We assemble RJ45 jacks in several plants and own the equipment on our lines. The two indicator LEDs in each jack are still fitted by hand, and we want an automatic LED assembly machine to do it.

1. We need 20 machines a year. A small special-machine shop will build them. It can't make moulds or press tools for the job, and two fitters build each machine.
2. Output is 1,000 good jacks an hour, two shifts a day, with half of the LEDs arriving the wrong way round.
3. Housings come loose in bulk. They are 16 mm wide, 16 deep and 14 high, and weigh 3 g. The plug opening follows IEC 60603-7 and is 11.9 mm wide. The two LED pockets are 10 mm apart and open on the opposite face.
4. LEDs come loose in bulk. The lens is 3 x 4.9 x 2 mm, with two 0.5 mm square leads, 2.3 mm apart and 26.5 mm long. The leads must be shortened and must finish upright beside the jack's pins.
5. No jack with a reversed or dead LED may leave among the good ones. Reversed LEDs must stay usable.
6. Lead scrap must be collected and kept away from live parts.
7. The installation must fit a floor area of 2.4 x 1.2 m, stand no higher than 1.7 m and weigh no more than 300 kg. Its heaviest unit must roll.
8. A standing operator fills it, reaching no higher than 1.4 m.
9. Each place has 220 V single phase, 900 W at most, and air at 0.5 MPa through an 8 mm hose.
10. One stop control must cut the feeding and the air. Opening a door of the electrical enclosure must do the same.

## Design

**3.6 seconds for two LEDs**

A thousand jacks an hour leaves 3.6 s for each. Half of the LEDs come reversed, so a jack uses four on average. One arm, or one LED station serving both pockets, would have 0.9 s to test, trim, bend and insert each LED. I expect an air-driven step to take 1.1 s, so that layout fails. Two stations work side by side instead, one for each pocket. The slower of two lanes with even odds needs 8/3 steps on average, so a jack takes 2.67 x 1.1 = 2.9 s, about 20 a minute.

The same sum settles what to do with a reversed LED. Turning it over would need another gripping axis on 0.5 mm leads. Dropping it through a trapdoor into a bin, to be tipped back into its feeder, is fast enough as long as a step stays under 3.6 / 2.67 = 1.35 s. I take the trapdoor.

The housings could ride on a rotary table. Six nests would then each have to stop true at both inserters. A straight track needs only two locating places, so I choose the track. A comb of 15 fingers carries the housings 30 mm at a time. Each finger is 11.6 mm wide in the 11.9 mm plug opening, so it sets a housing down within 0.15 mm. At each inserter two tapered pins then rise beside the housing and leave it 0.13 mm a side. The inserters are 160 mm apart: five comb steps, plus 5 mm to each pocket.

**Getting loose parts into line**

Filling magazines by hand would mean at least 2,000 LEDs an hour, so housings and LEDs come from three vibrating bowls. A housing has 24 ways to lie and the wiper passes one of them. At an estimated 200 mm/s the large bowl gives 200 / 16 / 24 = 0.52 a second, or 31 a minute. That speed needs a slow, wide swing. At 100 Hz with the same upward acceleration the speed would fall to about 94 mm/s and the bowl to 15 a minute, which is too few. The large drive is therefore tuned to about 47 Hz, with three packs of 3 mm leaves, and the two small ones to about 100 Hz with 1 mm leaves. Full twist lifts the large armature about 0.25 mm in its 1 mm gap.

Each bowl has its own stand, which keeps its shaking off the tooling. Housings slide down a chute that falls 215 mm at 42 degrees and needs no drive. LEDs hang by their lenses in a twisted slot, leave side by side, and cross on a level vibrating rail. From bowl to chute, from bowl to rail and from rail to bed the way steps down 0.3 mm. The LED joints are slanted 6 degrees so that a lead bridges the gap.

**Four stations in a row**

A shuttle with a 30 mm stroke steps the LEDs about 29 mm, which lets each pawl drop in behind its lead. The LED is tested, dropped if reversed, cut and bent, then pushed into the housing. The shuttle's cylinder pulls with 84 N, while each fixed check pawl lifts with about 0.35 N.

Cutting sets the die cylinder. Two leads are 0.5 mm² and shear at about 350 N/mm², so 175 N. A 32 mm bore pushes with 402 N. The return springs take 49 N of that at the top and the pressure pad about 7, which leaves nearly twice the need. The punch also wipes the leads upright round the hold-down plate. Punch and plate are hardened O1, ground, for two shifts.

The inserter has a 25 mm bore and 245 N. Its post is 12 mm thick aluminium, 50 wide, loaded 123 mm above its foot. Alone it would lean 245 x 123³ / (3 x 69,000 x 7,200) = 0.3 mm. A 10 x 12 mm steel tie joins the post to the LED bed and closes the force loop. A stop screw sets the depth.

The comb slides weigh about 1.3 kg. Reaching 0.2 m/s within 5 mm takes 5 N, and the 20 mm cylinder gives 157 N, so throttles and shock absorbers govern the motion. After insertion a press with 131 N seats the leads. Four probes then test both LEDs, one after the other. Current alone would pass an LED that gives no light, so a fibre looks at each lens through a 3 mm hole in the track's rear wall. The hole takes in 1.6 mm of the lens's height of 2. A wall 4 mm high would leave only 0.1 mm over the hole, so the wall is 5. The sorter passes a jack only when both LEDs light, and lets a bad one fall into its own bin.

**What a small shop can make twenty times**

The track, LED beds and die shoes are milled from C45 and nickel plated. Posts and slides are milled 6061, anodised. The bowls are welded from 304, most of it laser-cut and rolled. The drive bases are sand-cast iron, for mass. The top discs are sand-cast A356, with 2 degrees of draft on the spring lugs. The hanger's twisted slot can't be milled in one piece and there is no mould, so it is sintered in PA12.

The table is 15 mm steel on a welded frame of 40 mm tube. It weighs 44 kg. A 30 mm plate would add as much again and bring the machine to at least 304 kg, over the limit.

I buy the cylinders, ball rails, magnets, linear vibrators, valves and controls. Eighteen cylinders match two manifolds of nine valves. The one circuit board that we make is an LED tester that passes 8 mA and also rejects a short. Two photodiodes on it read the fibres of the last test.

The tooling's tubes and leads go through the table in grommets that seal round each line. Cut lead ends fall down a slanted hole and a hose into a bin on the table, so none reach the cabinet.

**Setting it up and looking after it**

The track goes on first and is the datum. The die, bed and inserter of each LED unit are built aside and set to the track. Only then are the dowel holes of die and inserter reamed together with the table, so each can come off and return to its place. The stands are levelled last. The bowls bolt down on bare, dry seats, because friction alone carries their twist. On a small bowl, 15 kN x 0.14 x 0.025 m = 52 N m, against an estimated 36. A torque wrench can leave the preload a quarter lower, and so only 39. Whether the bowl creeps at full swing is to be tested; if it does, it needs a dowel.

**Check against the brief**

- Output: about 1,200 an hour expected, less the stops to empty the reject bins under the hood, which may take 10 minutes an hour before it falls below 1,000; to be tested, as is tool life over two shifts.
- Build: no part needs a mould or press tool from the shop, met, though a foundry needs six patterns for the castings; whether two fitters can manage it is to be tested on the first machine.
- Housings and LEDs: the track is 16.5 mm wide for the 16 mm housing, and the lens groove 5 for 4.9. With 0.1 mm to spare, the lens's tolerance has to be asked of the buyer. Sorting in the bowls, the force to press an LED home and the finished lead shape are to be tested.
- Bad LEDs: each is tested before and after insertion, and reversed ones are kept whole. Dead ones fall into the same bin and go round again until someone picks them out. The last test also looks for light from each lens, so a jack with an LED that conducts but stays dark is sorted out too. All this is to be proved with known bad samples.
- Scrap: collected on the table, outside the cabinet: met. That no cut end sticks in the hose is to be tested.
- Size: met without the hood, at about 2,140 x 1,000 mm of 2,400 x 1,200, and 1,520 high of 1,700.
- Mass: estimated at 260 to 280 kg without the hood, which leaves little to spare, 20 kg at worst; to be weighed with the hood on. The cabinet is the heaviest unit and comes down on its castors once its feet are wound up 5 mm. Their load rating isn't set yet: any three must carry the cabinet.
- Filling height: met, with the highest edge at about 1,230 mm of 1,400.
- Supply: feeders 780 VA and controls 100 W, so about 880 of 900. The feeder controllers' losses aren't in that sum, so the draw at full swing has to be measured. The air side is built for 0.5 MPa. Its strokes take at most about 85 litres of free air a minute, and an 8 mm hose passes several hundred: met.
- Stop: the button and both door switches drop the feeders' contactor and the air dump valve: met.

The tooling has no guard: missed. That keeps jams easy to reach but also lets hands in, so before release the machine needs a hood with a switch in the same stop circuit as the doors. Three things have to be worked out for it: openings for the chute, the LED rails, the good jacks and the lines that still keep fingers off the moving parts; a way to open it past the screen's pole; and a weight within the 20 kg to spare. That the cylinders stop before a hand gets to them is to be tested. The model doesn't have the hood or its switch.

Some weak spots stay open. Each reject bin would hold about 1,150 LEDs packed solid and far fewer loose, so it must be tipped back well within the hour. The loose count has to be found, and the PLC set to stop before it. Full bowl swing needs the controller within about 2% of resonance, which shifts as a bowl empties. If the pace then drops, the controllers need swing sensors, which the model lacks. The top discs' lugs are thicker than their plates, so they are cast against chills, and I want one from the first casting cut open. The two trapdoors have unlike cylinders, 25 and 10 mm bore, which means one more spare to stock.

design.py (build123d, millimetres) builds the pieces and their assembly, and ends with product, the parts list, where each made piece names the folder of its shop programs. Its other words: bodies: what moves as one, the first standing still; joins: how the copies of a body hold; joints: a tree, each at 0 in the pose drawn; stops: copies that meet at the end of a range; followers: pushed along until they touch; springs: their two ends; cables: drawn only; order: each copy with the way it comes from, and how far; show: about six seconds of the product at work; yearly: how many are made in a year; spec: the ratings, loads, sizes and flows of such a product; drives: what moves each axis; tools: tool points with their payload. Part 1 of 5:

FILE: design.py
"""Automatic LED insertion machine for RJ45 jacks: cabinet, three bowl feeders and an air-driven tooling line."""

import math
from collections import defaultdict, namedtuple
from contextlib import contextmanager
from functools import cache

from build123d import *


LEFT, RIGHT = -1, 1  # hand of a station; a right-hand bowl feeds anticlockwise
X, Y, Z = Vector(1, 0, 0), Vector(0, 1, 0), Vector(0, 0, 1)

# ISO metric threads, and the heads that go with them
PITCH = {3: 0.5, 4: 0.7, 5: 0.8, 6: 1, 8: 1.25, 10: 1.5, 12: 1.75, 16: 2}
TAP_DRILL = {3: 2.5, 4: 3.3, 5: 4.2, 6: 5, 8: 6.8, 10: 8.5, 12: 10.2, 16: 14}
CLEARANCE = {3: 3.4, 4: 4.5, 5: 5.5, 6: 6.6, 8: 9, 12: 13.5}
COUNTERBORE = {3: 6.5, 4: 8, 5: 10, 6: 11, 8: 15}
CAP_HEAD = {3: (5.5, 2.5), 4: (7, 3), 5: (8.5, 4), 6: (10, 5), 8: (13, 6), 12: (18, 10)}  # across, key
BUTTON_HEAD = {3: (5.7, 1.65, 2), 4: (7.6, 2.2, 2.5)}  # across, high, key
HEXAGON = {4: (7, 2.8, 3.2), 5: (8, 3.5, 4.7), 8: (13, 5.3, 6.8), 12: (18, 7.5, 10.8), 16: (24, 10, 14.8)}  # flats, bolt head, nut
RIVET_NUT, CLINCH_HOLE = {4: (6, 10, 4), 6: (9, 14, 5)}, 4.2  # hole, length, where the thread starts; for M3
LOCK_NUT_H = {4: 5, 8: 9.2}
WASHER = {8: (8.4, 16, 1.6), 12: (13, 24, 2.5)}
DOWEL, DOWEL_TIGHT, DOWEL_FREE = (4, 20), 3.98, 4.02  # ISO 2338, tight in the lower piece

# Cabinet: x from its middle, y from its front face, z from the floor
CABINET_W, CABINET_D, TABLE_Z, TABLE_T = 720, 520, 780, 15
TUBE, TUBE_WALL, TUBE_R = 40, 3, 4
FRAME_BOTTOM, FRAME_TOP, FOOT_PLATE_T = 100, TABLE_Z - TABLE_T, 16
POST_BOTTOM = FRAME_BOTTOM + FOOT_PLATE_T
OPENING_W, OPENING_D = CABINET_W - 2 * TUBE, CABINET_D - 2 * TUBE
OPENING_BOTTOM, OPENING_TOP = FRAME_BOTTOM + TUBE, FRAME_TOP - TUBE
POST_X, FRONT_Y, REAR_Y, MIDDLE_Y = (CABINET_W - TUBE) / 2, TUBE / 2, CABINET_D - TUBE / 2, CABINET_D / 2
TABLE_SCREWS_X, TABLE_SCREWS_Y, TABLE_SUNK = (-305, -104, 104, 305), (-163, 163), 6.5
SHEET_T, PANEL_T, PANEL_INSET = 1.5, 2, 4
PANEL_SCREWS_Z = (160, 750)
CASTOR_X, CASTOR_Y, CASTOR_H, BEARER = 228, 186, 85, (60, 10)
UPRIGHT_X, UPRIGHT = 280, (30, 8)
DOOR_GAP, DOOR_DEPTH, DOOR_LIFT = 2, 22, 1.6
DOOR_W, DOOR_H = OPENING_W / 2 - DOOR_GAP - 1, OPENING_TOP - OPENING_BOTTOM - 2 * DOOR_LIFT
PIVOT_X, PIVOT_Y, PIVOT_D, PIVOT_SHOULDER, PIVOT_THREAD = 296, 11, 8, 4, 11
PULL_X, PULL_Z, PULL_FACE, PULL_CUTOUT = 60, 423, (42, 114), (32, 104)
HOLDER_X, HOLDER_Z, HOLDER = -199, 545, (230, 342, 2)
CATCH_X, CATCH_Y, CATCH_SCREWS, STRIKE = 40, 30, (-17, 17), (30, 11)
CONTROLLER, CONTROLLER_Z, CONTROLLER_SCREWS, CONTROLLER_GLANDS = (78, 58, 140), 667, (-50, 35), (48, 66)
CONTROLLERS_Y = {LEFT: (70, 132), RIGHT: (50, 112, 174)}
PANEL_GROMMET = (260, 560)  # y, z
AIR_UNIT, AIR_SCREWS = (130, 535), (-35, 35)
ISOLATOR, ISOLATOR_SCREWS, GLAND = (400, 640), (-18, 18), (420, 220)
PLUG, PLUG_AT = (36, 44, 30), (230, 700)
GROMMET_HOLE, GROMMET_BORE = 34, 30
TUBE_D, LEAD_D, FIBRE_D, CORD_D, HOSE_D, WIRE_D, CORE_D, LANE = 4, 3, 2.2, 6, 8, 3, 2, 4.2  # tubes and cables, and their pitch in a grommet
TABLE_GROMMETS = [(-20, 62), (-215, 78), (235, 130), (-15, 216), (-155, 355), (190, 405)]
CUP, CUP_SIZE, TRAY = (146, 92), (94, 87), (250, 340, 30)

# Backplate and what it carries
BACKPLATE, BACKPLATE_T, BACKPLATE_Z = (600, 530), 4, 435
BACKPLATE_Y = CABINET_D - TUBE - BACKPLATE_T
BACKPLATE_SCREWS = (-245, 245)
PLATE_EARTH, PANEL_EARTH = (220, 290), (330, 300)  # earth studs: x, z on the backplate and y, z in each side panel
REAR_EARTH, DOOR_EARTH, TABLE_EARTH, BASE_EARTH = (100, 156), (255, 12), (60, 390), (22, 14)  # x, z; x, y in the lower flange; x, y; x, y on a small drive's pad
EARTH_STUD, LUG_T, LUG_BARREL = (5, 12), 0.8, (10, 4.5, 9)  # barrel: from the stud, diameter, height
RAIL_L, RAIL_SCREWS, CONTROL_RAIL, POWER_RAIL = 400, (-190, 0, 190), (-50, 465), (-50, 305)  # TS 35 x 7.5
DUCT, DUCT_SCREWS, DUCTS_Z = (520, 25, 40), (-200, 200), (545, 385, 225)
MANIFOLDS, MANIFOLD_SCREWS, MANIFOLD_SCREWS_UP, VALVES, VALVE_PITCH = ((-135, 650), (135, 650)), (-94, 94), 18, 9, 19
BOARD, BOARD_AT, BOARD_HOLES, BOARD_SPACER, BOARD_TERMINALS = (90, 70, 1.6), (215, 465), (40, 30), 8, (20, 29)
DIN_DEVICES = {  # width, height, depth, rail, x on it
    "PLC": (220, 90, 75, CONTROL_RAIL, -70), "Safety relay": (23, 99, 110, CONTROL_RAIL, 58), "Fibre amplifiers": (80, 70, 32, CONTROL_RAIL, 130),
    "Power supply": (55, 90, 100, POWER_RAIL, -150), "Terminal strip": (120, 48, 42, POWER_RAIL, -55), "Contactor": (45, 70, 76, POWER_RAIL, 45),
    "Mains filter": (45, 80, 50, POWER_RAIL, 100), "Breaker": (36, 82, 70, POWER_RAIL, 155)}
SILENCER, EXHAUST_DOWN = (400, 600), 18  # y, z in the left panel; the manifolds' exhaust ports, under their inlets

# Screen column
POLE_AT, POLE_D, POLE_WALL, POLE_SOCKET, POLE_SEAT = (-153, 440), 50, 2, 50.2, 3
Flange = namedtuple("Flange", "d t screw reach")  # reach: the screws' x and y
FOOT_FLANGE, HEAD_FLANGE, FLANGE_BORE = Flange(96, 6, 6, 27), Flange(76, 6, 4, 22), 40
BOX_Z, BOX_W, BOX_H, BOX_FRONT, BOX_REAR, BOX_KINK, BOX_SLOPE, BOX_LIP = 1200, 262, 220, -90, 50, 62, 20, 16
BOX_PLATE = (140, (-85, 43), 4)  # inside, it spreads the pole's moment over the floor
LID_SCREWS = [(x, z) for x in (-110, 110) for z in (10, BOX_H - 10)]
SCREEN, SCREEN_CUTOUT, SCREEN_GLASS = (214, 148, 6), (192, 138), (154, 88)  # 7 inch panel
SCREEN_SCREWS = [(x, y) for x in (-102, 102) for y in (-55, 55)]
BEACON_Y, BEACON_D, BEACON_BASE, BEACON_DOME, BEACON_SCREWS = 8, 66, 42, 56, 22
CONTROLS, CONTROL_HOLE = ((-30, 88), (-30, 44)), 16.2  # y, z

# Feeder stands
Stand = namedtuple("Stand", "frame top height rail_z")
SMALL_STAND, LARGE_STAND = Stand(320, 348, 772, 166), Stand(436, 494, 790, 143)
STAND_TUBE, STAND_WALL, STAND_R, STAND_PLATE, STAND_BOTTOM, STAND_FOOT_T = 30, 2, 3, 6, 35, 12
STANDS_AT = {"Left": (-643, 60, 0), "Right": (667, 112, 0), "Large": (1015, 580, 17)}  # x, y, turn

# Bowl drives. The leaves bend both flatwise and edgewise, and tune a small one to about 100 Hz, the large one to about 47 Hz; each controller
# is set to its bowl's resonance
Drive = namedtuple("Drive", "mount mount_r flange spigot room disc pad leaf centres leaves leaf_r lug bolt magnet post armature gap screw cover_screw twist")  # twist: degrees each way, at most
SMALL_DRIVE = Drive(mount=(20, 15, 4), mount_r=60, flange=(170, 12), spigot=(156, 9), room=87, disc=(150, 9), pad=(72, 6), leaf=(87, 20, 1), centres=67, leaves=3, leaf_r=57, lug=26, bolt=8,
                    magnet=1, post=(14, 20), armature=(60, 26, 10), gap=0.4, screw=4, cover_screw=3, twist=0.15)
LARGE_DRIVE = Drive(mount=(40, 42, 8), mount_r=125, flange=(316, 38), spigot=(294, 12), room=197, disc=(286, 16), pad=(144, 8), leaf=(150, 35, 3), centres=130, leaves=3, leaf_r=114, lug=36, bolt=12,
                    magnet=2, post=(28, 72), armature=(120, 52, 16), gap=1, screw=8, cover_screw=4, twist=0.34)
SPRING_STATIONS, SPRING_LEAN, SHIM_T, CLAMP_T, LEAF_END = (0, 120, 240), 20, 0.5, 4, 10
SPRING_BOLT, SPRING_THREAD = {8: 20, 12: 35}, {8: 15, 12: 25}  # length and tapped depth, by thread
LEAF_WAIST = (18, 180)  # of a large leaf: width, and radius of its flanks
MOUNT_ANGLE, MAGNET_SCREWS, ARMATURE_SCREWS, DRAFT, SEAT_STOCK, LUG_FILLET = 30, 27, 20, 2, 2, 3
COVER_T, COVER_SEAM, COVER_SCREWS, COVER_WINDOW, COVER_CABLE = 1, 2, (-8, 8, 120, 240), 16, 9
MAGNET_PULL = 150  # newtons, of a small drive; at full twist the bowls throw with about 2.2 g
BOND_HOLE = 7  # for the earth lead from a drive to its stand
Feeder = namedtuple("Feeder", "drive stand hand at turn seam cable")  # seam, cable: angles from the first spring pack
FEEDERS = {"Left": Feeder(SMALL_DRIVE, SMALL_STAND, LEFT, (-615, 100), -90, 180, 86),
           "Right": Feeder(SMALL_DRIVE, SMALL_STAND, RIGHT, (622, 100), -100, 180, -34),
           "Large": Feeder(LARGE_DRIVE, LARGE_STAND, LEFT, (990, 520), -45, 0, 165)}

# Bowls: z from the underside, angles as on a clockwise bowl
Bowl = namedtuple("Bowl", "wall_r wall_h band_r floor_t cone hub spiral pitch turns spiral_end landing window")  # landing: where the wall is cut down; window: arc and height of the way back
SMALL_BOWL = Bowl(wall_r=101, wall_h=58, band_r=141, floor_t=3, cone=(84, 22, 8), hub=30, spiral=(12, 2), pitch=25, turns=1.95, spiral_end=330, landing=(265, 330), window=((334, 365), 5))
LARGE_BOWL = Bowl(wall_r=176, wall_h=130, band_r=260, floor_t=2, cone=(144, 38, 24), hub=50, spiral=(20, 3), pitch=40, turns=2.38, spiral_end=55, landing=(0, 55), window=((278, 315), 20))
BOWL_T, TRACK_T, SEAM, CONE_BEND = 1.5, 2, 0.2, 20
HUB_FOOT, HUB_RELIEF, HUB_CHAMFER = (120, 16), (100, 0.5), 0.5  # of the large hub: across, high; across, deep
SMALL_HUB_FOOT, SMALL_HUB_RELIEF, SMALL_HUB_H = (55, 9), (45, 0.5), SMALL_BOWL.floor_t + SMALL_BOWL.cone[2]  # it passes through the floor, flush with its underside
STEP_DOWN, JOINT_SKEW = 0.3, 6  # at each joint the next track lies lower, and the LEDs' joints are slanted so that a lead bridges them
TRAY_Z, SMALL_BAND_H, SMALL_OUTLET_L, SMALL_OUTLET_H, SMALL_OUTLET_T = 15, 43, 185, 7, 1
CROSSOVER_Z, CROSSOVER_R, LANDING_R = 50.5, (79, 126), 142  # the plates that carry the parts across the walls
GUSSET, SPOUT, SPOUT_ANGLE, DRAIN = (40, 8), (26, 24, 12), -50, (8, 10)  # drain: arc, height
LARGE_BAND = [(256, 460, 74), (100, 230, 116), (230, 256, 45)]  # from, to, height
UPPER_TRACK_Z, UPPER_TRACK_R, UPPER_TRACK_ARC, UPPER_FENCE = 96, 198, (180, 415), [(181, 238, 16), (238, 415, 40)]
RAMP_W, RAMP_FOOT_R, RAMP_FENCE_H, INNER_FENCE_H, OUTLET_H, OUTLET_GAP = 20, 238.5, 14, 8, (10, 15), 2.5
Guide = namedtuple("Guide", "start end r high")  # an arc of radius r between two points (radius, angle), which leads the parts outward or inward
LED_TAKE_OFF, HOUSING_TAKE_OFF = Guide((83, 329), (119.7, 266), 110, 7), Guide((146, 54), (178.2, 0), 165, 12)
LOWER_GUIDE = Guide((228, 359), (231, 270), 229, INNER_FENCE_H)
SMALL_SCOOP, LARGE_SCOOP, SCOOP_W = Guide((139.5, 40), (99.5, -20), 120, 4), Guide((258.5, 20), (174.5, -80), 215, 10), 6
# The hanger's sections: angle, lean of its slot, length of the outer flank, reach of the nose over the lenses, width and depth of the groove for them
HANGER_SORTING = [(264.5, 58, 14, 0.9), (195, 58, 14, 0.9), (165, 42, 0.5, 0.9), (150, 33, 0.5, 0.9)]
HANGER_TWISTING = [(150, 33, 0.5, 0.9, 9, 2.2), (120, 16, 0.5, 0.9, 6.6, 1.3), (90.2, 0, 0.5, 6, 5.6, 1.1)]
HANGER_SLOT, HANGER_T, HANGER_FLARE, HANGER_RISE, HANGER_FOOT, HANGER_SCREWS = (1.4, 27.5), 2.5, 25, 18.5, (104.4, 115), (110, (245, 185, 125))  # slot: wide, deep; screws: radius, angles
OUTLET_GROOVE, OUTLET_HEADROOM, OUTLET_LEAD_IN = HANGER_TWISTING[-1][4], 1, (2, 0.3)  # for the lenses, over the strip; long, wide
INSERT = (4, 4)  # hole and length, of the M3 heat-set insert
HOUSING_WIPER, HOUSING_WIPER_AT, HOUSING_WIPER_GAP, PIN_NOTCH = (12, 42, 35, 13), 110, 15, (12, 4)  # tab, blade, angle, height
BRACE, BRACE_Z, BRACE_ANGLE = (85, 12, 4), 104, -30

# The work: an RJ45 housing, pins up, and an LED that lies with its lens to the rear
HOUSING, LED_OFFSET, STEP = (16, 16, 14), 5, 30
LENS, LEAD, LEAD_PITCH = (3, 4.9, 2), 0.5, 2.3  # two square leads, 26.5 long

# Housing line: x as for the cabinet, y from the middle of the channel, z from its floor
TRACK_Y, TRACK_Z = 280, 928
TRACK_X, TRACK_SECTION, CHANNEL, TRACK_UNDER, FRONT_WALL, REAR_WALL = (-202, 289), (-18, 15), HOUSING[1] / 2 + 0.25, -14, 10, 5
NESTS, PICK_X, PRESS_X, TEST_X = {LEFT: -90, RIGHT: 60}, 240, -150, -180
STRIPPER_X, WALL_LEAD_IN, TRACK_DOWEL_Y = -220, (3, 0.6), -5  # the rear wall's end over the sorter; long, deep
COVER_X, COVER_Y, COVER_Z = (-200, 268), (-3, 7), (14.5, 18.5)
BRIDGES_X, BRIDGE_L, BRIDGE_SCREWS, BRIDGE_T = (-122, -15, 131, 206), 16, (-13.5, 2), 4
TRACK_FIBRES = (NESTS[LEFT], NESTS[RIGHT], PICK_X, TEST_X - 14)
LIGHT_Z = 2.4  # of the holes behind the lenses at the last test; the fibre heads in them stay under the comb
FUNNEL, FUNNEL_SCREWS, FUNNEL_Z, FUNNEL_DROP, FUNNEL_CORNER = (24, -28), (8, -13.5), (-4, 6), 0.5, 2.1
POST_T, TOE, TOE_DOWEL, TRACK_UPSTAND, TRACK_SCREW_Z = 12, (16, 10, 10), 20, 25, -7  # toe: long, high, screw
TRACK_POSTS = {"End": (-196, (-10, 74)), "Press": (-128, (-10, 25)), "Entry": (200, (-10, 25))}  # x, front and rear
LOCATOR_PIN, LOCATOR_X, LOCATOR_HEAD, YOKE, YOKE_SCREW = (5, 32), 10.6, (30, 8, -33, -25), (50, 26, -42, -36), 20.5
RAM_Y, PRESS_BASE, TEST_BASE, SORTER_AT = (-26, -20), -122, -90, (20, -60)
RAM_TOP, RAM_SCREWS_X, RAM_SCREW_Z, SEATING_PUNCH, TEST_BLOCK = 43, (-4, 4), 38, (16, 19), (18, 33)
HOUSING_FACE, TEST_PROBE, PROBE_HEAD, TEST_TIP_Z = CHANNEL - HOUSING[1], 20, (2, 2), 26  # the face of a housing that stands against the rear wall
PUNCH_FACE = HOUSING_FACE - 0.05
OUTPUT, OUTPUT_SLOPE, OUTPUT_AT, SLIDE_AT, OUTPUT_FOOT = (92, 20, 7, 1), 28, (-204, -9), (-280, -61), (20, -9)
OUTPUT_SCREWS, SMALL_BIN = [(-9, 22), (-9, 34)], (56, 56, 60)
ESCAPE_X, ESCAPE_Y, ESCAPE_Z, ESCAPE_POST = (251, 261), 132, 14, (230, 72, 120)
STOP_X, STOP_Y, STOP_SCREWS_Z, FINGER_Z = (226, 231.7), (-14, -3.5), (25, 35), (6, 11)
CHUTE_START, CHUTE_END, CHUTE_SLOPE, CHUTE_KNEE, CHUTE_RADII = 270, 694, 42, 392, (160, 100)
CHUTE_FALL, CHUTE_FLOOR_T, CHUTE_SCREWS = 215, 4, (275, 284)
CHUTE_FLARE = (12, 15)  # length, angle of the sides at its mouth
STAY_FOOT, STAY_TOP, STAY_W, STAY_SCREW = (325, 352), 452, 16, 336

# Comb transfer: x from the middle of its slides, y and z as for the track
COMB_X, COMB_RAIL_Y, COMB_FINGERS, FINGER, COMB_SPINE = 45, 52, 15, (10, 9), (21, 43)
COMB_FINGER_W, CROSS_CARRIAGE_Y = 11.6, 54  # in the plug opening of IEC 60603-7, 11.9 wide
COMB_SCREWS, COMB_SLIDE_L = [(x, 35) for x in (-70, -25, 25, 70)], 160
CARRIAGE_SUNK = 3  # an M3 x 10 then fills the carriage's 3 mm thread
CARRIER_Y, CARRIER_Z, SADDLE_Y, SADDLE_Z, COMB_BEAM_Z = (27, 67), (-4, 6), (23, 79), (-24, -14), (-53, -37)
CROSS_RAILS_X, CARRIAGES_X, COMB_ENDS, COMB_POST_Y, BEAM_SCREWS = (-62, 62), (-28, 28), (-125, 90), (32, 88), (-12, 12)
COMB_POSTS_X = (COMB_ENDS[0] - POST_T / 2, COMB_ENDS[1] + POST_T / 2)
SHOCK_Y, ENGAGE_BRACKET, ENGAGE_SCREWS = 76, (54, 10, 18), (-21, 21)

# LED unit: x outboard from the inserter, y from the middle of the LED channel, z from the floor under the lens
LED_Y, LED_Z = 220, 930
INSERTERS = {hand: NESTS[hand] + hand * LED_OFFSET for hand in NESTS}
LED_STEP = 29  # 1 less than the shuttle's stroke: each pawl drops in with 0.5 to spare
DIE_X, GATE_X, PROBE_X = LED_STEP, 2 * LED_STEP, 3 * LED_STEP - 0.6  # the first pawl has 1.1 to spare, as the queue's first LED stands less exactly
BED_X, BED_Y, BED_Z, BED_NOSE = (-13, 112), (-68, 32), (-14, 1.8), (18, -19.5)
LEAD_CHANNEL, LENS_GROOVE, LEAD_FLOOR, PUSH_GROOVE, LEAD_IN = (-15, 12), (12, 17), 1, 3.4, (6, 1.1)  # lead-in: long, wider each side
CUT_Y, BEND_Y, PUNCH_W, PUNCH_FOOT, PUNCH_SCREWS, PUNCH_TOP, PUNCH_PLAY = -11, 4, 5, (21, 6), (-7, 7), 0.8, 0.02
DIE_Y, PILLAR, PILLARS_Y, PILLAR_HOLE, PILLAR_SEAT, PILLAR_THREAD, BUSH = -4.5, 10, (-33, 25), 10.05, 3, 12, 14
DIE_BASE, DIE_BASE_SCREWS, DIE_BASE_DOWELS = (44, -56, 33, 12), [(x, y) for x in (-15, 15) for y in (-48, 26)], [(x, -36) for x in (-17, 17)]
SHOE, SHOE_Z, PAD_Y, PAD_COLLAR, PAD_TRAVEL = (21, -43, 35), (-68, -50), 7, (6.5, -20, -18), 15.5
PAD_STEM, PAD_END, PAD_STOP, PAD_GROOVE = (3, 4.5), SHOE_Z[0] - 2.5, SHOE_Z[1] + PAD_TRAVEL, (2.3, 0.65)  # groove for DIN 6799 2.3
DIE_SPRING, PAD_SPRING = (14, 1.2, 10, 46), (6.5, 0.6, 19, 37)  # outside, wire, active coils, free length
HOLD_DOWN, ANVIL_REAR = ((4, 75), (-27, 9.4), (BED_Z[1], BED_Z[1] + 4)), 7.9
HOLD_SCREWS, HOLD_DOWELS = [(x, -22) for x in (24, 46)], [(x, -22) for x in (35, 69)]
TEST_COVER_X, TEST_COVER_SCREWS = (76, 102), [(x, -22) for x in (81, 93)]
GATE_W, GATE_UNDER, GATE_Y, GATE_LUG, GATE_STEP = 10, -4, (-70, LENS_GROOVE[0]), 10, LEAD_CHANNEL[0] - 0.5
GATE_LUG_ROOM = 6.5  # in the bed, behind the lug of the shut gate: its fillet stays clear of the slot's round corners
DROP_W, DROP_FRONT = 7, -21
REJECT_BIN, REJECT_BIN_WALL = ((52, 75), (-75, 24), 110), 1.2
OFFCUT_HOLE, OFFCUT_Y, OFFCUT_SLOPE, OFFCUT_SEAT, OFFCUT_BIN = 6, -14.8, 45, 13, (-22, -44)  # seat: of the hose, down the hole; bin: x, y
PROBES, PROBE_BASE, PROBE_BLOCK = [(-LEAD_PITCH / 2, -5), (LEAD_PITCH / 2, -5)], (-46, -97), (18, -32, 0, 12)
BED_FIBRE = (PROBE_X - LEAD_PITCH / 2, 5)  # under the leading lead
LEG_X, LEG_Y, LEG_SCREWS_Y = PROBE_X + 16, (-58, -14), (-50, -24)
SHUTTLE_X, SHUTTLE_BAR_Z, SHUTTLE_BEAM, PAWL_SCREWS = 20, (10, 16), (44, 129, 17, 26), (50, 79, 106)
PAWL_ANGLE, PAWL_TAB = 30, 6
Pawls = namedtuple("Pawls", "y tip_z length t")  # the tips stand clear of the floor, and are bent to a feeler at assembly
FEED_PAWLS, CHECK_PAWLS = Pawls((9.7, 11.9), LEAD_FLOOR + 0.1, 24, 0.3), Pawls((12.5, 16.5), 1.2, 20, 0.2)
KEEPER_Y, KEEPER_FOOT, KEEPER_Z = (8.1, 9.3), (-8, 3), BED_Z[1] + 0.1  # foot: from the tip of the last pawl
CHECK_SPINE, CHECK_BAR, CHECK_BARS_X, CHECK_SCREWS = (18, 26), (42, 2), (31, 85), (-15, 15)
AXIS_Z, INSERTER_POST, INSERTER_FOOT, INSERTER_SCREWS, INSERTER_DOWELS = -15, (50, -114, -102, 8), (26, 12, 6.5), (-9, 9), (-20, 20)  # foot: long, high, fillet
TIE_X, TIE_Z, TIE_REAR, TIE_SCREWS_Y = (BED_X[0] - 10, BED_X[0]), (-14, -2), 24, (2, 16)
BRACKET_T, BRACKET_H, ROD_HOLE = 8, 42, 18
INSERTER_BEAM, INSERTER_BEAM_SCREWS = (22, -50, -34), (-6, 6)
PUSH_SLIDE, PUSH_SUNK, PUSH_RAIL_Y, PUSHER, PUSHER_SCREWS, STOP_Z = (22, -100, -76, -24, LEAD_FLOOR + 0.1), 8.1, -60, (2.8, 8, 2.3), (-94, -82), -6
RISER_X, RISER_Y, RISER_H, RISER_SCREWS = (113, 257), (-38, 30), 66 + STEP_DOWN, (-30, 30)  # shimmed at assembly until the rail steps down to the bed
VIBRATOR_SCREWS, RAIL_SCREWS_X, LED_RAIL_W, LED_RAIL_UNDER = [(x, y) for x in (-66, 66) for y in (-18, 18)], (-45, 45), 48, -8
LED_RAIL_SCREWS_Y, RAIL_COVER_T, RAIL_COVER_EDGE, RAIL_FIBRE = (-20.5, 20.5), 3, LENS_GROOVE[0] - 1.5, (35, sum(LENS_GROOVE) / 2)  # fibre, under the row of lenses: from the bowl's end, y

# Air cylinders, catalogue sizes; dead: the length without the stroke; reach: from the face to the shoulder of the rod's stud
Compact = namedtuple("Compact", "bore stroke side dead pitch screw rod stud reach")
COMPACTS = {"Advance": Compact(20, 30, 36, 31.5, 25.5, 5, 8, 5, 22), "Engage": Compact(16, 10, 29, 30.5, 20, 3, 6, 4, 22), "Locator": Compact(12, 10, 25, 27, 16, 3, 6, 3, 9),
            "Left gate": Compact(25, 30, 40, 32.5, 28, 5, 10, 4, 22), "Right gate": Compact(10, 30, 24, 25, 15, 3, 4, 4, 22),
            "Die": Compact(32, 15, 45, 33, 34, 5, 12, 8, 22), "Inserter": Compact(25, 50, 40, 32.5, 28, 5, 10, 6, 22)}
Slide = namedtuple("Slide", "bore stroke width body height dead plate screw holes")
SLIDES = {"Escapement": Slide(16, 20, 25, 29, 39, 52, 8, 4, 16), "Shuttle": Slide(16, 30, 25, 29, 39, 52, 8, 4, 16), "Probe": Slide(10, 10, 20, 22, 32, 42, 7, 3, 10),
          "Press": Slide(20, 15, 32, 36, 46, 64, 9, 4, 16), "Sorter": Slide(10, 30, 20, 22, 32, 42, 7, 3, 10)}
PISTON, END_WALL, FITTING, PORT_INSET, SWITCH_X, AIR_PRESSURE = 8, 5, (8, 12), 9, 7, 0.5  # MPa
BallRail = namedtuple("BallRail", "w h length holes block_w block_l top screws")  # MGN9C, MGN9H and MGN12C
PUSH_RAIL, CROSS_RAIL = BallRail(9, 6.5, 82, (-5, 35), 20, 29, 10, (15, 10)), BallRail(9, 6.5, 55, (-20, 20), 20, 40, 10, (15, 16))
LONG_RAIL, LONG_RAIL_X = BallRail(12, 8, 170, (-75, 25, 75), 27, 35, 13, (20, 15)), -25


# ---------------------------------------------------------------- features, used inside BuildPart

def about(width, middle=0):
    return (middle - width / 2, middle + width / 2)


def mid(span):
    return (span[0] + span[1]) / 2


def polar(r, angle, z=0):
    return Vector(r * math.cos(math.radians(angle)), r * math.sin(math.radians(angle)), z)


def facing(at, way, x_way=None):
    """A place with its z along way."""
    return Plane(origin=Vector(at), x_dir=x_way, z_dir=way).location


def block(x, y, z, mode=Mode.ADD):
    with Locations((mid(x), mid(y), mid(z))):
        Box(abs(x[1] - x[0]), abs(y[1] - y[0]), abs(z[1] - z[0]), mode=mode)


def outline(corners):
    """A face through corners (u, v) or (u, v, radius)."""
    edges, ends = [], []
    for before, corner, after in zip(corners[-1:] + corners[:-1], corners, corners[1:] + corners[:1]):
        p = Vector(corner[:2])
        if len(corner) == 2 or not corner[2]:
            ends.append((p, p))
            continue
        a, b = (Vector(before[:2]) - p).normalized(), (Vector(after[:2]) - p).normalized()
        half = math.radians(a.get_angle(b)) / 2
        run, crown = corner[2] / math.tan(half), corner[2] / math.sin(half) - corner[2]
        ends.append((p + a * run, p + b * run))
        edges.append(Edge.make_three_point_arc(p + a * run, p + (a + b).normalized() * crown, p + b * run))
    edges += [Edge.make_line(a[1], b[0]) for a, b in zip(ends, ends[1:] + ends[:1]) if (a[1] - b[0]).length > 1e-6]
    return Face(Wire(edges))


def rectangle(u, v, r=0):
    return [(u[0], v[0], r), (u[1], v[0], r), (u[1], v[1], r), (u[0], v[1], r)]


def strip(path, t, r=None):
    """The section of a bent sheet: path is one face, the metal lies to its left, r is the inside radius (or the third number of a corner)."""
    ways = [(Vector(b[:2]) - Vector(a[:2])).normalized() for a, b in zip(path, path[1:])]
    near, far = [], []
    for point, a, b in zip(path, ways[:1] + ways, ways + ways[-1:]):
        turn, inside = a.cross(b).Z, point[2] if len(point) > 2 else r or t
        other = Vector(point[:2]) + Z.cross(a + b) * (t / (1 + a.dot(b)))
        radii = (0, 0) if abs(turn) < 1e-9 else (inside + t, inside) if turn > 0 else (inside, inside + t)
        near.append((*point[:2], radii[0]))
        far.append((other.X, other.Y, radii[1]))
    return near + far[::-1]


def prism(plane, corners, span, mode=Mode.ADD):
    """An outline on Plane.XY, XZ or YZ, drawn out over span of the third axis."""
    way = Vector(*map(abs, plane.z_dir))
    extrude(Pos(way * span[0]) * (plane * outline(corners)), span[1] - span[0], dir=way, mode=mode)


def lathe(corners, arc=(0, 360), mode=Mode.ADD):
    """An outline of (radius, z), swept round z."""
    revolve(Rot(0, 0, arc[0]) * (Plane.XZ * outline(corners)), Axis.Z, arc[1] - arc[0], mode=mode)


def rods(d, points, way, length, mode=Mode.ADD):
    with Locations(*[facing(p, way) for p in points]):
        Cylinder(d / 2, length, align=(Align.CENTER, Align.CENTER, Align.MIN), mode=mode)


def hexagon(flats, at, way, length, mode=Mode.ADD):
    with BuildSketch(facing(at, way, X if abs(way.X) < 0.5 else Y), mode=Mode.PRIVATE) as section:
        RegularPolygon(flats / 2, 6, major_radius=False)
    extrude(section.sketch, length, dir=way, mode=mode)


def drill(d, points, way, depth):
    rods(d, points, way, depth, Mode.SUBTRACT)


def tap(m, points, way, depth):
    """Blind threads, with their tap drill three pitches deeper."""
    r, deep = TAP_DRILL[m] / 2, depth + 3 * PITCH[m]
    hole = Solid.revolve(Plane.XZ * outline([(0, 0), (m / 2, 0), (m / 2, depth), (r, depth), (r, deep), (0, deep + r * math.tan(math.radians(31)))]), 360, Axis.Z)
    with Locations(*[facing(p, way) for p in points]):
        add(hole, mode=Mode.SUBTRACT)


def dowel_seats(d, points, way):
    """Blind reamed holes for half a dowel."""
    deep = DOWEL[1] / 2 + 2
    hole = Solid.revolve(Plane.XZ * outline([(0, 0), (d / 2, 0), (d / 2, deep), (0, deep + d / 2 * math.tan(math.radians(31)))]), 360, Axis.Z)
    with Locations(*[facing(p, way) for p in points]):
        add(hole, mode=Mode.SUBTRACT)


def clear(m, points, way, depth, sunk=0):
    """Holes for screws, counterbored if sunk."""
    drill(CLEARANCE[m], points, way, depth)
    if sunk:
        drill(COUNTERBORE[m], points, way, sunk)


def coil(r, section, pitch, turns, start, z):
    """A flat bar wound on edge, which climbs anticlockwise; z is the middle of its lower end."""
    path = Edge.make_helix(pitch, pitch * turns, r)
    end = Plane(origin=path @ 0, x_dir=X, z_dir=Y) * outline(rectangle(about(section[0]), about(section[1])))
    add(Pos(0, 0, z) * Rot(0, 0, start) * Solid.sweep(end, Wire([path]), is_frenet=True))


def handed(part, hand):
    """A right-hand piece, or its mirror image."""
    with BuildPart() as p:
        add(part)
        if hand == LEFT:
            mirror(about=Plane.YZ, mode=Mode.REPLACE)
    return p.part


def square(reach, z=0):
    return [(x, y, z) for x in (-reach, reach) for y in (-reach, reach)]


def diagonal(points):
    return [points[0], points[-1]]


# ---------------------------------------------------------------- cabinet

def tube(length, size=TUBE, wall=TUBE_WALL, r=TUBE_R):
    """Square tube along x, about its middle."""
    prism(Plane.YZ, rectangle(about(size), about(size), r), about(length))
    prism(Plane.YZ, rectangle(about(size - 2 * wall), about(size - 2 * wall), r - wall), about(length), Mode.SUBTRACT)


POST_MIDDLE = (POST_BOTTOM + FRAME_TOP) / 2


@cache
def make_front_post():
    with BuildPart() as p:
        tube(FRAME_TOP - POST_BOTTOM)
        drill(RIVET_NUT[4][0], [(z - POST_MIDDLE, 0, TUBE / 2) for z in PANEL_SCREWS_Z], -Z, TUBE_WALL)
    return p.part


@cache
def make_rear_post():
    with BuildPart() as p:
        add(make_front_post())
        drill(RIVET_NUT[4][0], [(z - POST_MIDDLE, -TUBE / 2, 0) for z in PANEL_SCREWS_Z], Y, TUBE_WALL)
    return p.part


@cache
def make_rear_bottom_rail():
    with BuildPart() as p:
        tube(OPENING_W)
    return p.part


@cache
def make_rear_top_rail():
    with BuildPart() as p:
        tube(OPENING_W)
        drill(RIVET_NUT[6][0], [(x, 0, TUBE / 2) for x in TABLE_SCREWS_X], -Z, TUBE_WALL)
    return p.part


@cache
def make_front_bottom_rail():
    with BuildPart() as p:
        tube(OPENING_W)
        drill(RIVET_NUT[6][0], [(hand * PIVOT_X, PIVOT_Y - FRONT_Y, TUBE / 2) for hand in (LEFT, RIGHT)], -Z, TUBE_WALL)
    return p.part


@cache
def make_front_top_rail():
    with BuildPart() as p:
        add(make_rear_top_rail())
        for hand in (LEFT, RIGHT):
            drill(RIVET_NUT[6][0], [(hand * PIVOT_X, PIVOT_Y - FRONT_Y, -TUBE / 2)], Z, TUBE_WALL)
            drill(3, [(hand * CATCH_X + x, CATCH_Y - FRONT_Y, -TUBE / 2) for x in CATCH_SCREWS], Z, TUBE_WALL)
    return p.part


@cache
def make_side_bottom_rail():
    with BuildPart() as p:
        tube(OPENING_D)
    return p.part


@cache
def make_side_top_rail():
    with BuildPart() as p:
        tube(OPENING_D)
        drill(RIVET_NUT[6][0], [(y, 0, TUBE / 2) for y in TABLE_SCREWS_Y], -Z, TUBE_WALL)
    return p.part


def foot_plate(size, r, t, thread):
    with BuildPart() as p:
        prism(Plane.XY, rectangle(about(size), about(size), r), (0, t))
        drill(thread, [(0, 0, 0)], Z, t)
    return p.part


@cache
def make_cabinet_foot_plate():
    return foot_plate(TUBE, TUBE_R, FOOT_PLATE_T, 16)


@cache
def make_castor_bearer():
    with BuildPart() as p:
        block(about(BEARER[0]), about(CABINET_D - TUBE), (-BEARER[1], 0))
        drill(10, [(0, y, 0) for y in (-CASTOR_Y, CASTOR_Y)], -Z, BEARER[1])
    return p.part


@cache
def make_upright():
    with BuildPart() as p:
        block(about(UPRIGHT[0]), (OPENING_BOTTOM - BACKPLATE_Z, OPENING_TOP - BACKPLATE_Z), (-UPRIGHT[1], 0))
        drill(6, [(0, z, 0) for z in BACKPLATE_SCREWS], -Z, UPRIGHT[1])
    return p.part


@cache
def make_floor_panel():
    with BuildPart() as p:
        block(about(OPENING_W), about(OPENING_D), (-SHEET_T, 0))
    return p.part


def panel(width, t):
    """An outer panel seen from outside: y is up from the floor's level less POST_MIDDLE."""
    prism(Plane.XY, rectangle(about(width - 2 * PANEL_INSET), (FRAME_BOTTOM + PANEL_INSET - POST_MIDDLE, FRAME_TOP - PANEL_INSET - POST_MIDDLE), 3), (0, t))
    clear(4, [(x, z - POST_MIDDLE, 0) for x in about(width - TUBE) for z in PANEL_SCREWS_Z], Z, t)


def on_side(hand, y, z, out=0):
    """A point of the cabinet's side in the coordinates of its panel."""
    return (hand * (y - MIDDLE_Y), z - POST_MIDDLE, out)


def side_panel(hand):
    panel(CABINET_D, PANEL_T)
    clear(4, [on_side(hand, y, CONTROLLER_Z + z) for y in CONTROLLERS_Y[hand] for z in CONTROLLER_SCREWS], Z, PANEL_T)
    drill(GROMMET_HOLE, [on_side(hand, *PANEL_GROMMET)], Z, PANEL_T)
    drill(EARTH_STUD[0], [on_side(hand, *PANEL_EARTH)], Z, PANEL_T)


@cache
def make_left_panel():
    with BuildPart() as p:
        side_panel(LEFT)
        drill(16.2, [on_side(LEFT, *SILENCER)], Z, PANEL_T)
    return p.part


@cache
def make_right_panel():
    with BuildPart() as p:
        side_panel(RIGHT)
        clear(4, [on_side(RIGHT, AIR_UNIT[0] + y, AIR_UNIT[1]) for y in AIR_SCREWS], Z, PANEL_T)
        clear(4, [on_side(RIGHT, ISOLATOR[0], ISOLATOR[1] + z) for z in ISOLATOR_SCREWS], Z, PANEL_T)
        drill(22.5, [on_side(RIGHT, *ISOLATOR)], Z, PANEL_T)
        drill(16.2, [on_side(RIGHT, *GLAND)], Z, PANEL_T)
    return p.part


@cache
def make_rear_panel():
    with BuildPart() as p:
        panel(CABINET_W, SHEET_T)
        drill(EARTH_STUD[0], [(-REAR_EARTH[0], REAR_EARTH[1] - POST_MIDDLE)], Z, SHEET_T)
    return p.part


DOOR_Z, DOOR_X = (OPENING_BOTTOM + OPENING_TOP) / 2, OPENING_W / 2 - DOOR_GAP - DOOR_W / 2


def door(hand):
    """A pan with four flanges; its face lies on y = 0."""
    bend, w, h = 2 * SHEET_T, DOOR_W / 2, DOOR_H / 2
    with BuildPart() as p:
        prism(Plane.XY, strip([(-w, DOOR_DEPTH), (-w, 0), (w, 0), (w, DOOR_DEPTH)], SHEET_T), about(DOOR_H - 2 * bend))
        prism(Plane.YZ, strip([(DOOR_DEPTH, h), (0, h), (0, -h), (DOOR_DEPTH, -h)], SHEET_T), about(DOOR_W - 2 * bend))
        drill(PIVOT_D + 0.3, [(hand * (PIVOT_X - DOOR_X), PIVOT_Y, -h)], Z, DOOR_H)
        drill(EARTH_STUD[0], [(hand * (DOOR_EARTH[0] - DOOR_X), DOOR_EARTH[1], -h)], Z, SHEET_T)
        prism(Plane.XZ, rectangle(about(PULL_CUTOUT[0], hand * (PULL_X - DOOR_X)), about(PULL_CUTOUT[1], PULL_Z - DOOR_Z), 2), (0, SHEET_T), Mode.SUBTRACT)
    return p.part


@cache
def make_left_door():
    return door(LEFT)


@cache
def make_right_door():
    return door(RIGHT)


@cache
def make_strike_plate():
    with BuildPart() as p:
        block(about(STRIKE[0]), (-STRIKE[1], 0), (0, SHEET_T))
    return p.part


@cache
def make_table_plate():
    with BuildPart() as p:
        prism(Plane.XY, rectangle(about(CABINET_W), (0, CABINET_D), TUBE_R), (-TABLE_T, 0))
        clear(6, table_screws(), -Z, TABLE_T, sunk=TABLE_SUNK)
        drill(GROMMET_HOLE, TABLE_GROMMETS, -Z, TABLE_T)
        drill(FLANGE_BORE, [POLE_AT], -Z, TABLE_T)
        drill(DOWEL_TIGHT, table_dowels(), -Z, TABLE_T)
        for m, points in table_threads().items():
            drill(m, points, -Z, TABLE_T)
    return p.part


def table_screws():
    return [(x, y, 0) for x in TABLE_SCREWS_X for y in (FRONT_Y, REAR_Y)] + [(x, MIDDLE_Y + y, 0) for x in (-POST_X, POST_X) for y in TABLE_SCREWS_Y]


def table_dowels():
    """Each station is set to the track, and then drilled and reamed together with the table."""
    points = [(x, TRACK_Y + rear + TOE_DOWEL) for x, (_, rear) in TRACK_POSTS.values()] + [(COMB_X + x, TRACK_Y + COMB_POST_Y[1] + TOE_DOWEL) for x in COMB_POSTS_X]
    for hand, axis in INSERTERS.items():
        points += [(axis + hand * DIE_X + x, LED_Y + y) for x, y in DIE_BASE_DOWELS] + [(axis + x, LED_Y + INSERTER_FOOT_SCREW) for x in INSERTER_DOWELS]
    return points


def toe_screws(span):
    return (span[0] - TOE[2], span[1] + TOE[2])


def table_threads():
    """Where the tooling is screwed to the table, by thread."""
    m5 = [(x, TRACK_Y + y) for x, span in TRACK_POSTS.values() for y in toe_screws(span)]
    m5 += [(COMB_X + x, TRACK_Y + y) for x in COMB_POSTS_X for y in toe_screws(COMB_POST_Y)]
    m5 += [(ESCAPE_POST[0] + POST_T / 2, TRACK_Y + y) for y in toe_screws(ESCAPE_POST[1:])]
    m5 += [TABLE_EARTH]
    m6 = [(POLE_AT[0] + x, POLE_AT[1] + y) for x, y, _ in square(FOOT_FLANGE.reach)] + [(STAY_SCREW, TRACK_Y)]
    for hand, axis in INSERTERS.items():
        m5 += [(axis + hand * LEG_X, LED_Y + y) for y in toe_screws(LEG_Y)] + [(axis + hand * DIE_X + x, LED_Y + y) for x, y in DIE_BASE_SCREWS]
        m6 += [(axis + x, LED_Y + INSERTER_FOOT_SCREW) for x in INSERTER_SCREWS] + [(axis + hand * mid(RISER_X) + x, LED_Y) for x in RISER_SCREWS]
    return {4: [(SLIDE_AT[0] + x, TRACK_Y + y) for x, y in OUTPUT_SCREWS], 5: m5, 6: m6}


def backplate_threads():
    """By thread: x, and z from the floor."""
    return {3: [(BOARD_AT[0] + x, BOARD_AT[1] + z) for x in about(2 * BOARD_HOLES[0]) for z in about(2 * BOARD_HOLES[1])],
            4: [(x0 + x, z) for x0, z in (CONTROL_RAIL, POWER_RAIL) for x in RAIL_SCREWS] + [(x, z) for x in DUCT_SCREWS for z in DUCTS_Z] + [(x0 + x, z + MANIFOLD_SCREWS_UP) for x0, z in MANIFOLDS for x in MANIFOLD_SCREWS]}


@cache
def make_backplate():
    with BuildPart() as p:
        prism(Plane.XY, rectangle(about(BACKPLATE[0]), about(BACKPLATE[1]), 5), (-BACKPLATE_T, 0))
        clear(6, [(x, z, 0) for x in (-UPRIGHT_X, UPRIGHT_X) for z in BACKPLATE_SCREWS], -Z, BACKPLATE_T)
        for m, points in backplate_threads().items():
            drill(m, [(x, z - BACKPLATE_Z, 0) for x, z in points], -Z, BACKPLATE_T)
        drill(EARTH_STUD[0], [(PLATE_EARTH[0], PLATE_EARTH[1] - BACKPLATE_Z, 0)], -Z, BACKPLATE_T)
    return p.part


def board_holes(z=0):
    return [(x, y, z) for x in about(2 * BOARD_HOLES[0]) for y in about(2 * BOARD_HOLES[1])]


@cache
def make_tester_board():  # four LED test channels of 8 mA, each with a window for the forward voltage; the last test's two also have a photodiode
    with BuildPart() as p:
        block(about(BOARD[0]), about(BOARD[1]), (0, BOARD[2]))
        drill(3.2, board_holes(), Z, BOARD[2])
    return p.part


# ---------------------------------------------------------------- screen column

POLE_L = BOX_Z - TABLE_Z - FOOT_FLANGE.t - HEAD_FLANGE.t + 2 * POLE_SEAT


@cache
def make_pole():
    with BuildPart() as p:
        lathe(rectangle((POLE_D / 2 - POLE_WALL, POLE_D / 2), (0, POLE_L)))
    return p.part


def flange(f, hole):
    seat = POLE_SOCKET / 2
    with BuildPart() as p:
        lathe([(FLANGE_BORE / 2, 0), (f.d / 2, 0), (f.d / 2, f.t - 1), (f.d / 2 - 1, f.t), (seat + 0.5, f.t), (seat, f.t - 0.5), (seat, f.t - POLE_SEAT), (FLANGE_BORE / 2, f.t - POLE_SEAT)])
        drill(hole, square(f.reach), Z, f.t)
    return p.part


@cache
def make_foot_flange():
    return flange(FOOT_FLANGE, CLEARANCE[FOOT_FLANGE.screw])


@cache
def make_head_flange():
    return flange(HEAD_FLANGE, HEAD_FLANGE.screw)


BOX_BROW = BOX_FRONT + (BOX_H - BOX_KINK) * math.tan(math.radians(BOX_SLOPE))
BOX_SECTION = [(BOX_REAR, BOX_H - BOX_LIP), (BOX_REAR, BOX_H), (BOX_BROW, BOX_H), (BOX_FRONT, BOX_KINK), (BOX_FRONT, 0), (BOX_REAR, 0), (BOX_REAR, BOX_LIP)]
SCREEN_PLANE = Plane(origin=(0, (BOX_FRONT + BOX_BROW) / 2, (BOX_KINK + BOX_H) / 2), x_dir=X, z_dir=(-Y).rotate(Axis.X, -BOX_SLOPE))


def beacon_screws(z=0):
    return [polar(BEACON_SCREWS, angle, z) for angle in (90, 210, 330)]


@cache
def make_screen_box():
    with BuildPart() as p:
        prism(Plane.YZ, strip(BOX_SECTION, SHEET_T), about(BOX_W))
        with Locations(SCREEN_PLANE):
            Box(*SCREEN_CUTOUT, 4 * SHEET_T, mode=Mode.SUBTRACT)
        clear(3, [SCREEN_PLANE.from_local_coords(q) for q in SCREEN_SCREWS], -SCREEN_PLANE.z_dir, SHEET_T)
        drill(FLANGE_BORE, [(0, 0, 0)], Z, SHEET_T)
        clear(HEAD_FLANGE.screw, square(HEAD_FLANGE.reach), Z, SHEET_T)
        drill(12, [(0, BEACON_Y, BOX_H)], -Z, SHEET_T)
        clear(4, [q + Y * BEACON_Y for q in beacon_screws(BOX_H)], -Z, SHEET_T)
        drill(CLINCH_HOLE, [(x, BOX_REAR, z) for x, z in LID_SCREWS], -Y, SHEET_T)
    return p.part


@cache
def make_box_floor_plate():
    w, y, t = BOX_PLATE
    with BuildPart() as p:
        prism(Plane.XY, rectangle(about(w), y, 5), (0, t))
        drill(FLANGE_BORE, [(0, 0)], Z, t)
        clear(HEAD_FLANGE.screw, square(HEAD_FLANGE.reach), Z, t)
    return p.part


@cache
def make_box_left_side():
    with BuildPart() as p:
        prism(Plane.XY, strip(BOX_SECTION, SHEET_T)[len(BOX_SECTION) + 1:-1], (0, SHEET_T))
    return p.part

@cache
def make_box_right_side():
    with BuildPart() as p:
        add(make_box_left_side())
        drill(CONTROL_HOLE, CONTROLS, Z, SHEET_T)
    return p.part


@cache
def make_box_lid():
    with BuildPart() as p:
        prism(Plane.XY, rectangle(about(BOX_W - 2), (2, BOX_H - 2), 3), (0, SHEET_T))
        clear(3, LID_SCREWS, Z, SHEET_T)
    return p.part


# ---------------------------------------------------------------- feeder stands

def stand_tube(length):
    with BuildPart() as p:
        tube(length, STAND_TUBE, STAND_WALL, STAND_R)
    return p.part


def leg_length(stand):
    return stand.height - STAND_BOTTOM - STAND_FOOT_T - STAND_PLATE


@cache
def make_small_stand_leg():
    return stand_tube(leg_length(SMALL_STAND))


@cache
def make_large_stand_leg():
    return stand_tube(leg_length(LARGE_STAND))


@cache
def make_small_stand_rail():
    return stand_tube(SMALL_STAND.frame - 2 * STAND_TUBE)


@cache
def make_large_stand_rail():
    return stand_tube(LARGE_STAND.frame - 2 * STAND_TUBE)


@cache
def make_stand_foot_plate():
    return foot_plate(STAND_TUBE, STAND_R, STAND_FOOT_T, 12)


def mount_points(drive, hand, z=0, turn=0):
    return [polar(drive.mount_r, turn + angle + hand * MOUNT_ANGLE, z) for angle in SPRING_STATIONS]


def on_stand(name, point):
    """A point of a drive, on the face of its stand's top."""
    f, (x, y, turn) = FEEDERS[name], STANDS_AT[name]
    return (Vector(point.X, point.Y).rotate(Axis.Z, f.turn) + Vector(f.at) - Vector(x, y)).rotate(Axis.Z, -turn)


def stand_top(name):
    f = FEEDERS[name]
    with BuildPart() as p:
        prism(Plane.XY, rectangle(about(f.stand.top), about(f.stand.top), 8), (-STAND_PLATE, 0))
        clear(f.drive.mount[2], [on_stand(name, q) for q in mount_points(f.drive, f.hand)], -Z, STAND_PLATE)
        drill(BOND_HOLE, [on_stand(name, bond_hole(f))], -Z, STAND_PLATE)
        drill(EARTH_STUD[0], [on_stand(name, stand_earth(f))], -Z, STAND_PLATE)
    return p.part


@cache
def make_left_stand_top():
    return stand_top("Left")


@cache
def make_right_stand_top():
    return stand_top("Right")


@cache
def make_large_stand_top():
    return stand_top("Large")


# ---------------------------------------------------------------- bowl drives: z = 0 is the face that the spring lugs stand on

def pack_t(drive):
    return drive.leaves * drive.leaf[2] + (drive.leaves - 1) * SHIM_T


def spring_plane(drive, hand, station):
    """The lower seat of a spring pack: its origin is the lower bolt, y runs up the leaves, z out of the seat."""
    out = (Y * hand).rotate(Axis.X, hand * SPRING_LEAN)
    up = Z.rotate(Axis.X, hand * SPRING_LEAN)
    bolt = Vector(drive.leaf_r, 0, drive.room / 2) - up * (drive.centres / 2) - out * (pack_t(drive) / 2)
    return Plane(origin=bolt.rotate(Axis.Z, station), x_dir=up.cross(out).rotate(Axis.Z, station), z_dir=out.rotate(Axis.Z, station))


def spring_lugs(part, drive, hand, stock):
    """Three drafted lugs, whose seats are still as cast, and the centre pad."""
    seat, slope = spring_plane(drive, hand, 0), math.tan(math.radians(DRAFT))
    crest = seat.from_local_coords((0, LEAF_END - 1, SEAT_STOCK))
    toe, half = crest.Y + hand * crest.Z * math.tan(math.radians(SPRING_LEAN)), drive.leaf[1] / 2 + 1
    heel, lean = crest.Y - hand * drive.lug, crest.Z * slope
    root = outline(rectangle(about(2 * (half + lean), drive.leaf_r), sorted((heel - hand * lean, toe))))
    top = Pos(0, 0, crest.Z) * outline(rectangle(about(2 * half, drive.leaf_r), sorted((heel, crest.Y))))
    for station in SPRING_STATIONS:
        loft([Rot(0, 0, station) * root, Rot(0, 0, station) * top], ruled=True)
    high = drive.pad[1] + stock
    lathe([(0, 0), (drive.pad[0] / 2 + drive.pad[1] * slope, 0), (drive.pad[0] / 2 - stock * slope, high), (0, high)])
    floor = part.faces().filter_by(Plane.XY).filter_by(lambda face: abs(face.center().Z) < 1e-6)[0]
    fillet([edge for wire in floor.inner_wires() for edge in wire.edges()], LUG_FILLET)


def spring_seats(drive, hand):
    for station in SPRING_STATIONS:
        seat = spring_plane(drive, hand, station)
        with Locations(seat * Pos(0, -LEAF_END - 1, 0)):
            Box(2 * drive.leaf[1], 3 * LEAF_END, 8, align=(Align.CENTER, Align.MIN, Align.MIN), mode=Mode.SUBTRACT)
        tap(drive.bolt, [seat.origin], -seat.z_dir, SPRING_THREAD[drive.bolt])


def base_casting(drive, hand, stock=0):
    """stock: what is left on the faces that are machined."""
    slope, (d, h), (spigot, high) = math.tan(math.radians(DRAFT)), drive.flange, drive.spigot
    under, step, lean = -high - h, stock - high, slope * high * bool(stock)
    with BuildPart() as p:
        lathe([(0, under), (d / 2, under), (d / 2 - (h + stock) * slope, step), (spigot / 2 + stock + lean, step, stock), (spigot / 2 + stock, 0), (0, 0)])
        spring_lugs(p, drive, hand, stock)
    return p.part


def disc_casting(drive, hand, stock=0):
    slope, (d, h) = math.tan(math.radians(DRAFT)), drive.disc
    with BuildPart() as p:
        lathe([(0, -h - stock), (d / 2 + (h + stock) * slope, -h - stock), (d / 2, 0), (0, 0)])
        spring_lugs(p, drive, hand, stock)
    return p.part


def magnet_screws(drive, z=0):
    return [(0, y, z) for y in about(2 * MAGNET_SCREWS * drive.magnet)]


def armature_screws(drive, z=0):
    return [(x, 0, z) for x in about(2 * ARMATURE_SCREWS * drive.magnet)]


def base_earth(f):
    """On the centre pad, toward the cord."""
    way = polar(1, f.cable)
    return Vector(*(math.copysign(size * f.drive.magnet, side) for size, side in zip(BASE_EARTH, way)), f.drive.pad[1])


def bond_hole(f):
    """Across the centre pad from the earth screw."""
    x, y, z = base_earth(f)
    return Vector(x, -y, z)


def stand_earth(f):
    """Under the drive, opposite the earth lead's hole."""
    return Vector(-bond_hole(f).X, bond_hole(f).Y)


def cover_screws(f):
    return [f.seam + angle for angle in COVER_SCREWS]


def drive_base(name):
    f = FEEDERS[name]
    d = f.drive
    with BuildPart() as p:
        add(base_casting(d, f.hand))
        spring_seats(d, f.hand)
        tap(d.screw, magnet_screws(d, d.pad[1]), -Z, 3 * d.screw)
        tap(EARTH_STUD[0], [base_earth(f)], -Z, 10)
        drill(BOND_HOLE, [bond_hole(f)], -Z, d.pad[1] + d.flange[1] + d.spigot[1])
        tap(d.mount[2], mount_points(d, f.hand, -d.flange[1] - d.spigot[1]), Z, 2.5 * d.mount[2])
        drill(TAP_DRILL[d.mount[2]], mount_points(d, f.hand), -Z, d.flange[1] + d.spigot[1])
        for angle in cover_screws(f):
            tap(d.cover_screw, [polar(d.spigot[0] / 2, angle, -d.spigot[1] / 2)], -polar(1, angle), 2 * d.cover_screw)
    return p.part


def top_disc(name):
    """Drawn as it is cast, with its lugs up."""
    f = FEEDERS[name]
    d = f.drive
    with BuildPart() as p:
        add(disc_casting(d, f.hand))
        spring_seats(d, f.hand)
        clear(d.screw, armature_screws(d, -d.disc[1]), Z, d.pad[1] + d.disc[1], sunk=d.screw + 1)
        drill(d.bolt, [(0, 0, d.pad[1])], -Z, d.pad[1] + d.disc[1])
    return p.part


def cover_height(drive):
    return drive.spigot[1] + drive.room + drive.disc[1] - 4


def cover_cable_z(drive):
    return drive.pad[1] + drive.post[1] / 2


def drive_cover(name):
    """Its seam is open, so it springs over the base, and the screws draw it tight."""
    f = FEEDERS[name]
    d, r = f.drive, f.drive.spigot[0] / 2
    gap = math.degrees(COVER_SEAM / 2 / r)
    with BuildPart() as p:
        lathe(rectangle((r, r + COVER_T), (-d.spigot[1], cover_height(d) - d.spigot[1])), (f.seam + gap, f.seam + 360 - gap))
        for angle in cover_screws(f):
            clear(d.cover_screw, [polar(r - 1, angle, -d.spigot[1] / 2)], polar(1, angle), 3)
        drill(COVER_CABLE, [polar(r - 1, f.cable, cover_cable_z(d))], polar(1, f.cable), 3)
        for station in SPRING_STATIONS if d is SMALL_DRIVE else ():  # the small drives show their springs
            with Locations(Rot(0, 0, station) * Pos(r, 0, d.room / 2 - 2) * Rot(f.hand * SPRING_LEAN, 0, 0)):
                Box(20, COVER_WINDOW, d.centres + 6, mode=Mode.SUBTRACT)
    return p.part


def leaf_piece(drive, length, t, holes):
    with BuildPart() as p:
        prism(Plane.XY, rectangle(about(drive.leaf[1]), (-LEAF_END, length - LEAF_END), 1), (0, t))
        drill(drive.bolt + 0.5, [(0, y) for y in holes], Z, t)
    return p.part


def magnet_post(drive):
    d, high = drive.post
    with BuildPart() as p:
        lathe(rectangle((CLEARANCE[drive.screw] / 2, d / 2), (0, high)))
        chamfer(p.edges().filter_by(GeomType.CIRCLE).group_by(SortBy.RADIUS)[-1], 0.5)
    return p.part


@cache
def make_left_drive_base():
    return drive_base("Left")


@cache
def make_right_drive_base():
    return drive_base("Right")


@cache
def make_large_drive_base():
    return drive_base("Large")


@cache
def make_left_top_disc():
    return top_disc("Left")


@cache
def make_right_top_disc():
    return top_disc("Right")


@cache
def make_large_top_disc():
    return top_disc("Large")


@cache
def make_left_drive_cover():
    return drive_cover("Left")


@cache
def make_right_drive_cover():
    return drive_cover("Right")


@cache
def make_large_drive_cover():
    return drive_cover("Large")


@cache
def make_small_leaf():
    return leaf_piece(SMALL_DRIVE, SMALL_DRIVE.leaf[0], SMALL_DRIVE.leaf[2], (0, SMALL_DRIVE.centres))


@cache
def make_large_leaf():
    """Waisted between its clamps, so that it gives edgewise as the bowl twists."""
    (length, _, t), centres, (waist, r) = LARGE_DRIVE.leaf, LARGE_DRIVE.centres, LEAF_WAIST
    with BuildPart() as p:
        add(leaf_piece(LARGE_DRIVE, length, t, (0, centres)))
        drill(2 * r, [(x, centres / 2) for x in about(waist + 2 * r)], Z, t)
    return p.part


@cache
def make_small_shim():
    return leaf_piece(SMALL_DRIVE, 2 * LEAF_END, SHIM_T, (0,))


@cache
def make_large_shim():
    return leaf_piece(LARGE_DRIVE, 2 * LEAF_END, SHIM_T, (0,))


@cache
def make_small_spring_clamp():
    return leaf_piece(SMALL_DRIVE, 2 * LEAF_END, CLAMP_T, (0,))


@cache
def make_large_spring_clamp():
    return leaf_piece(LARGE_DRIVE, 2 * LEAF_END, CLAMP_T, (0,))


@cache
def make_small_magnet_post():
    return magnet_post(SMALL_DRIVE)


@cache
def make_large_magnet_post():
    return magnet_post(LARGE_DRIVE)


# ---------------------------------------------------------------- bowls: drawn clockwise, about the middle of the underside

def drive_height(drive):
    return drive.mount[1] + drive.flange[1] + drive.spigot[1] + drive.room + drive.disc[1]


SMALL_TRACK_Z = LED_Z + LEAD_FLOOR + 2 * STEP_DOWN - SMALL_STAND.height - drive_height(SMALL_DRIVE)  # where the leads slide in the outlet
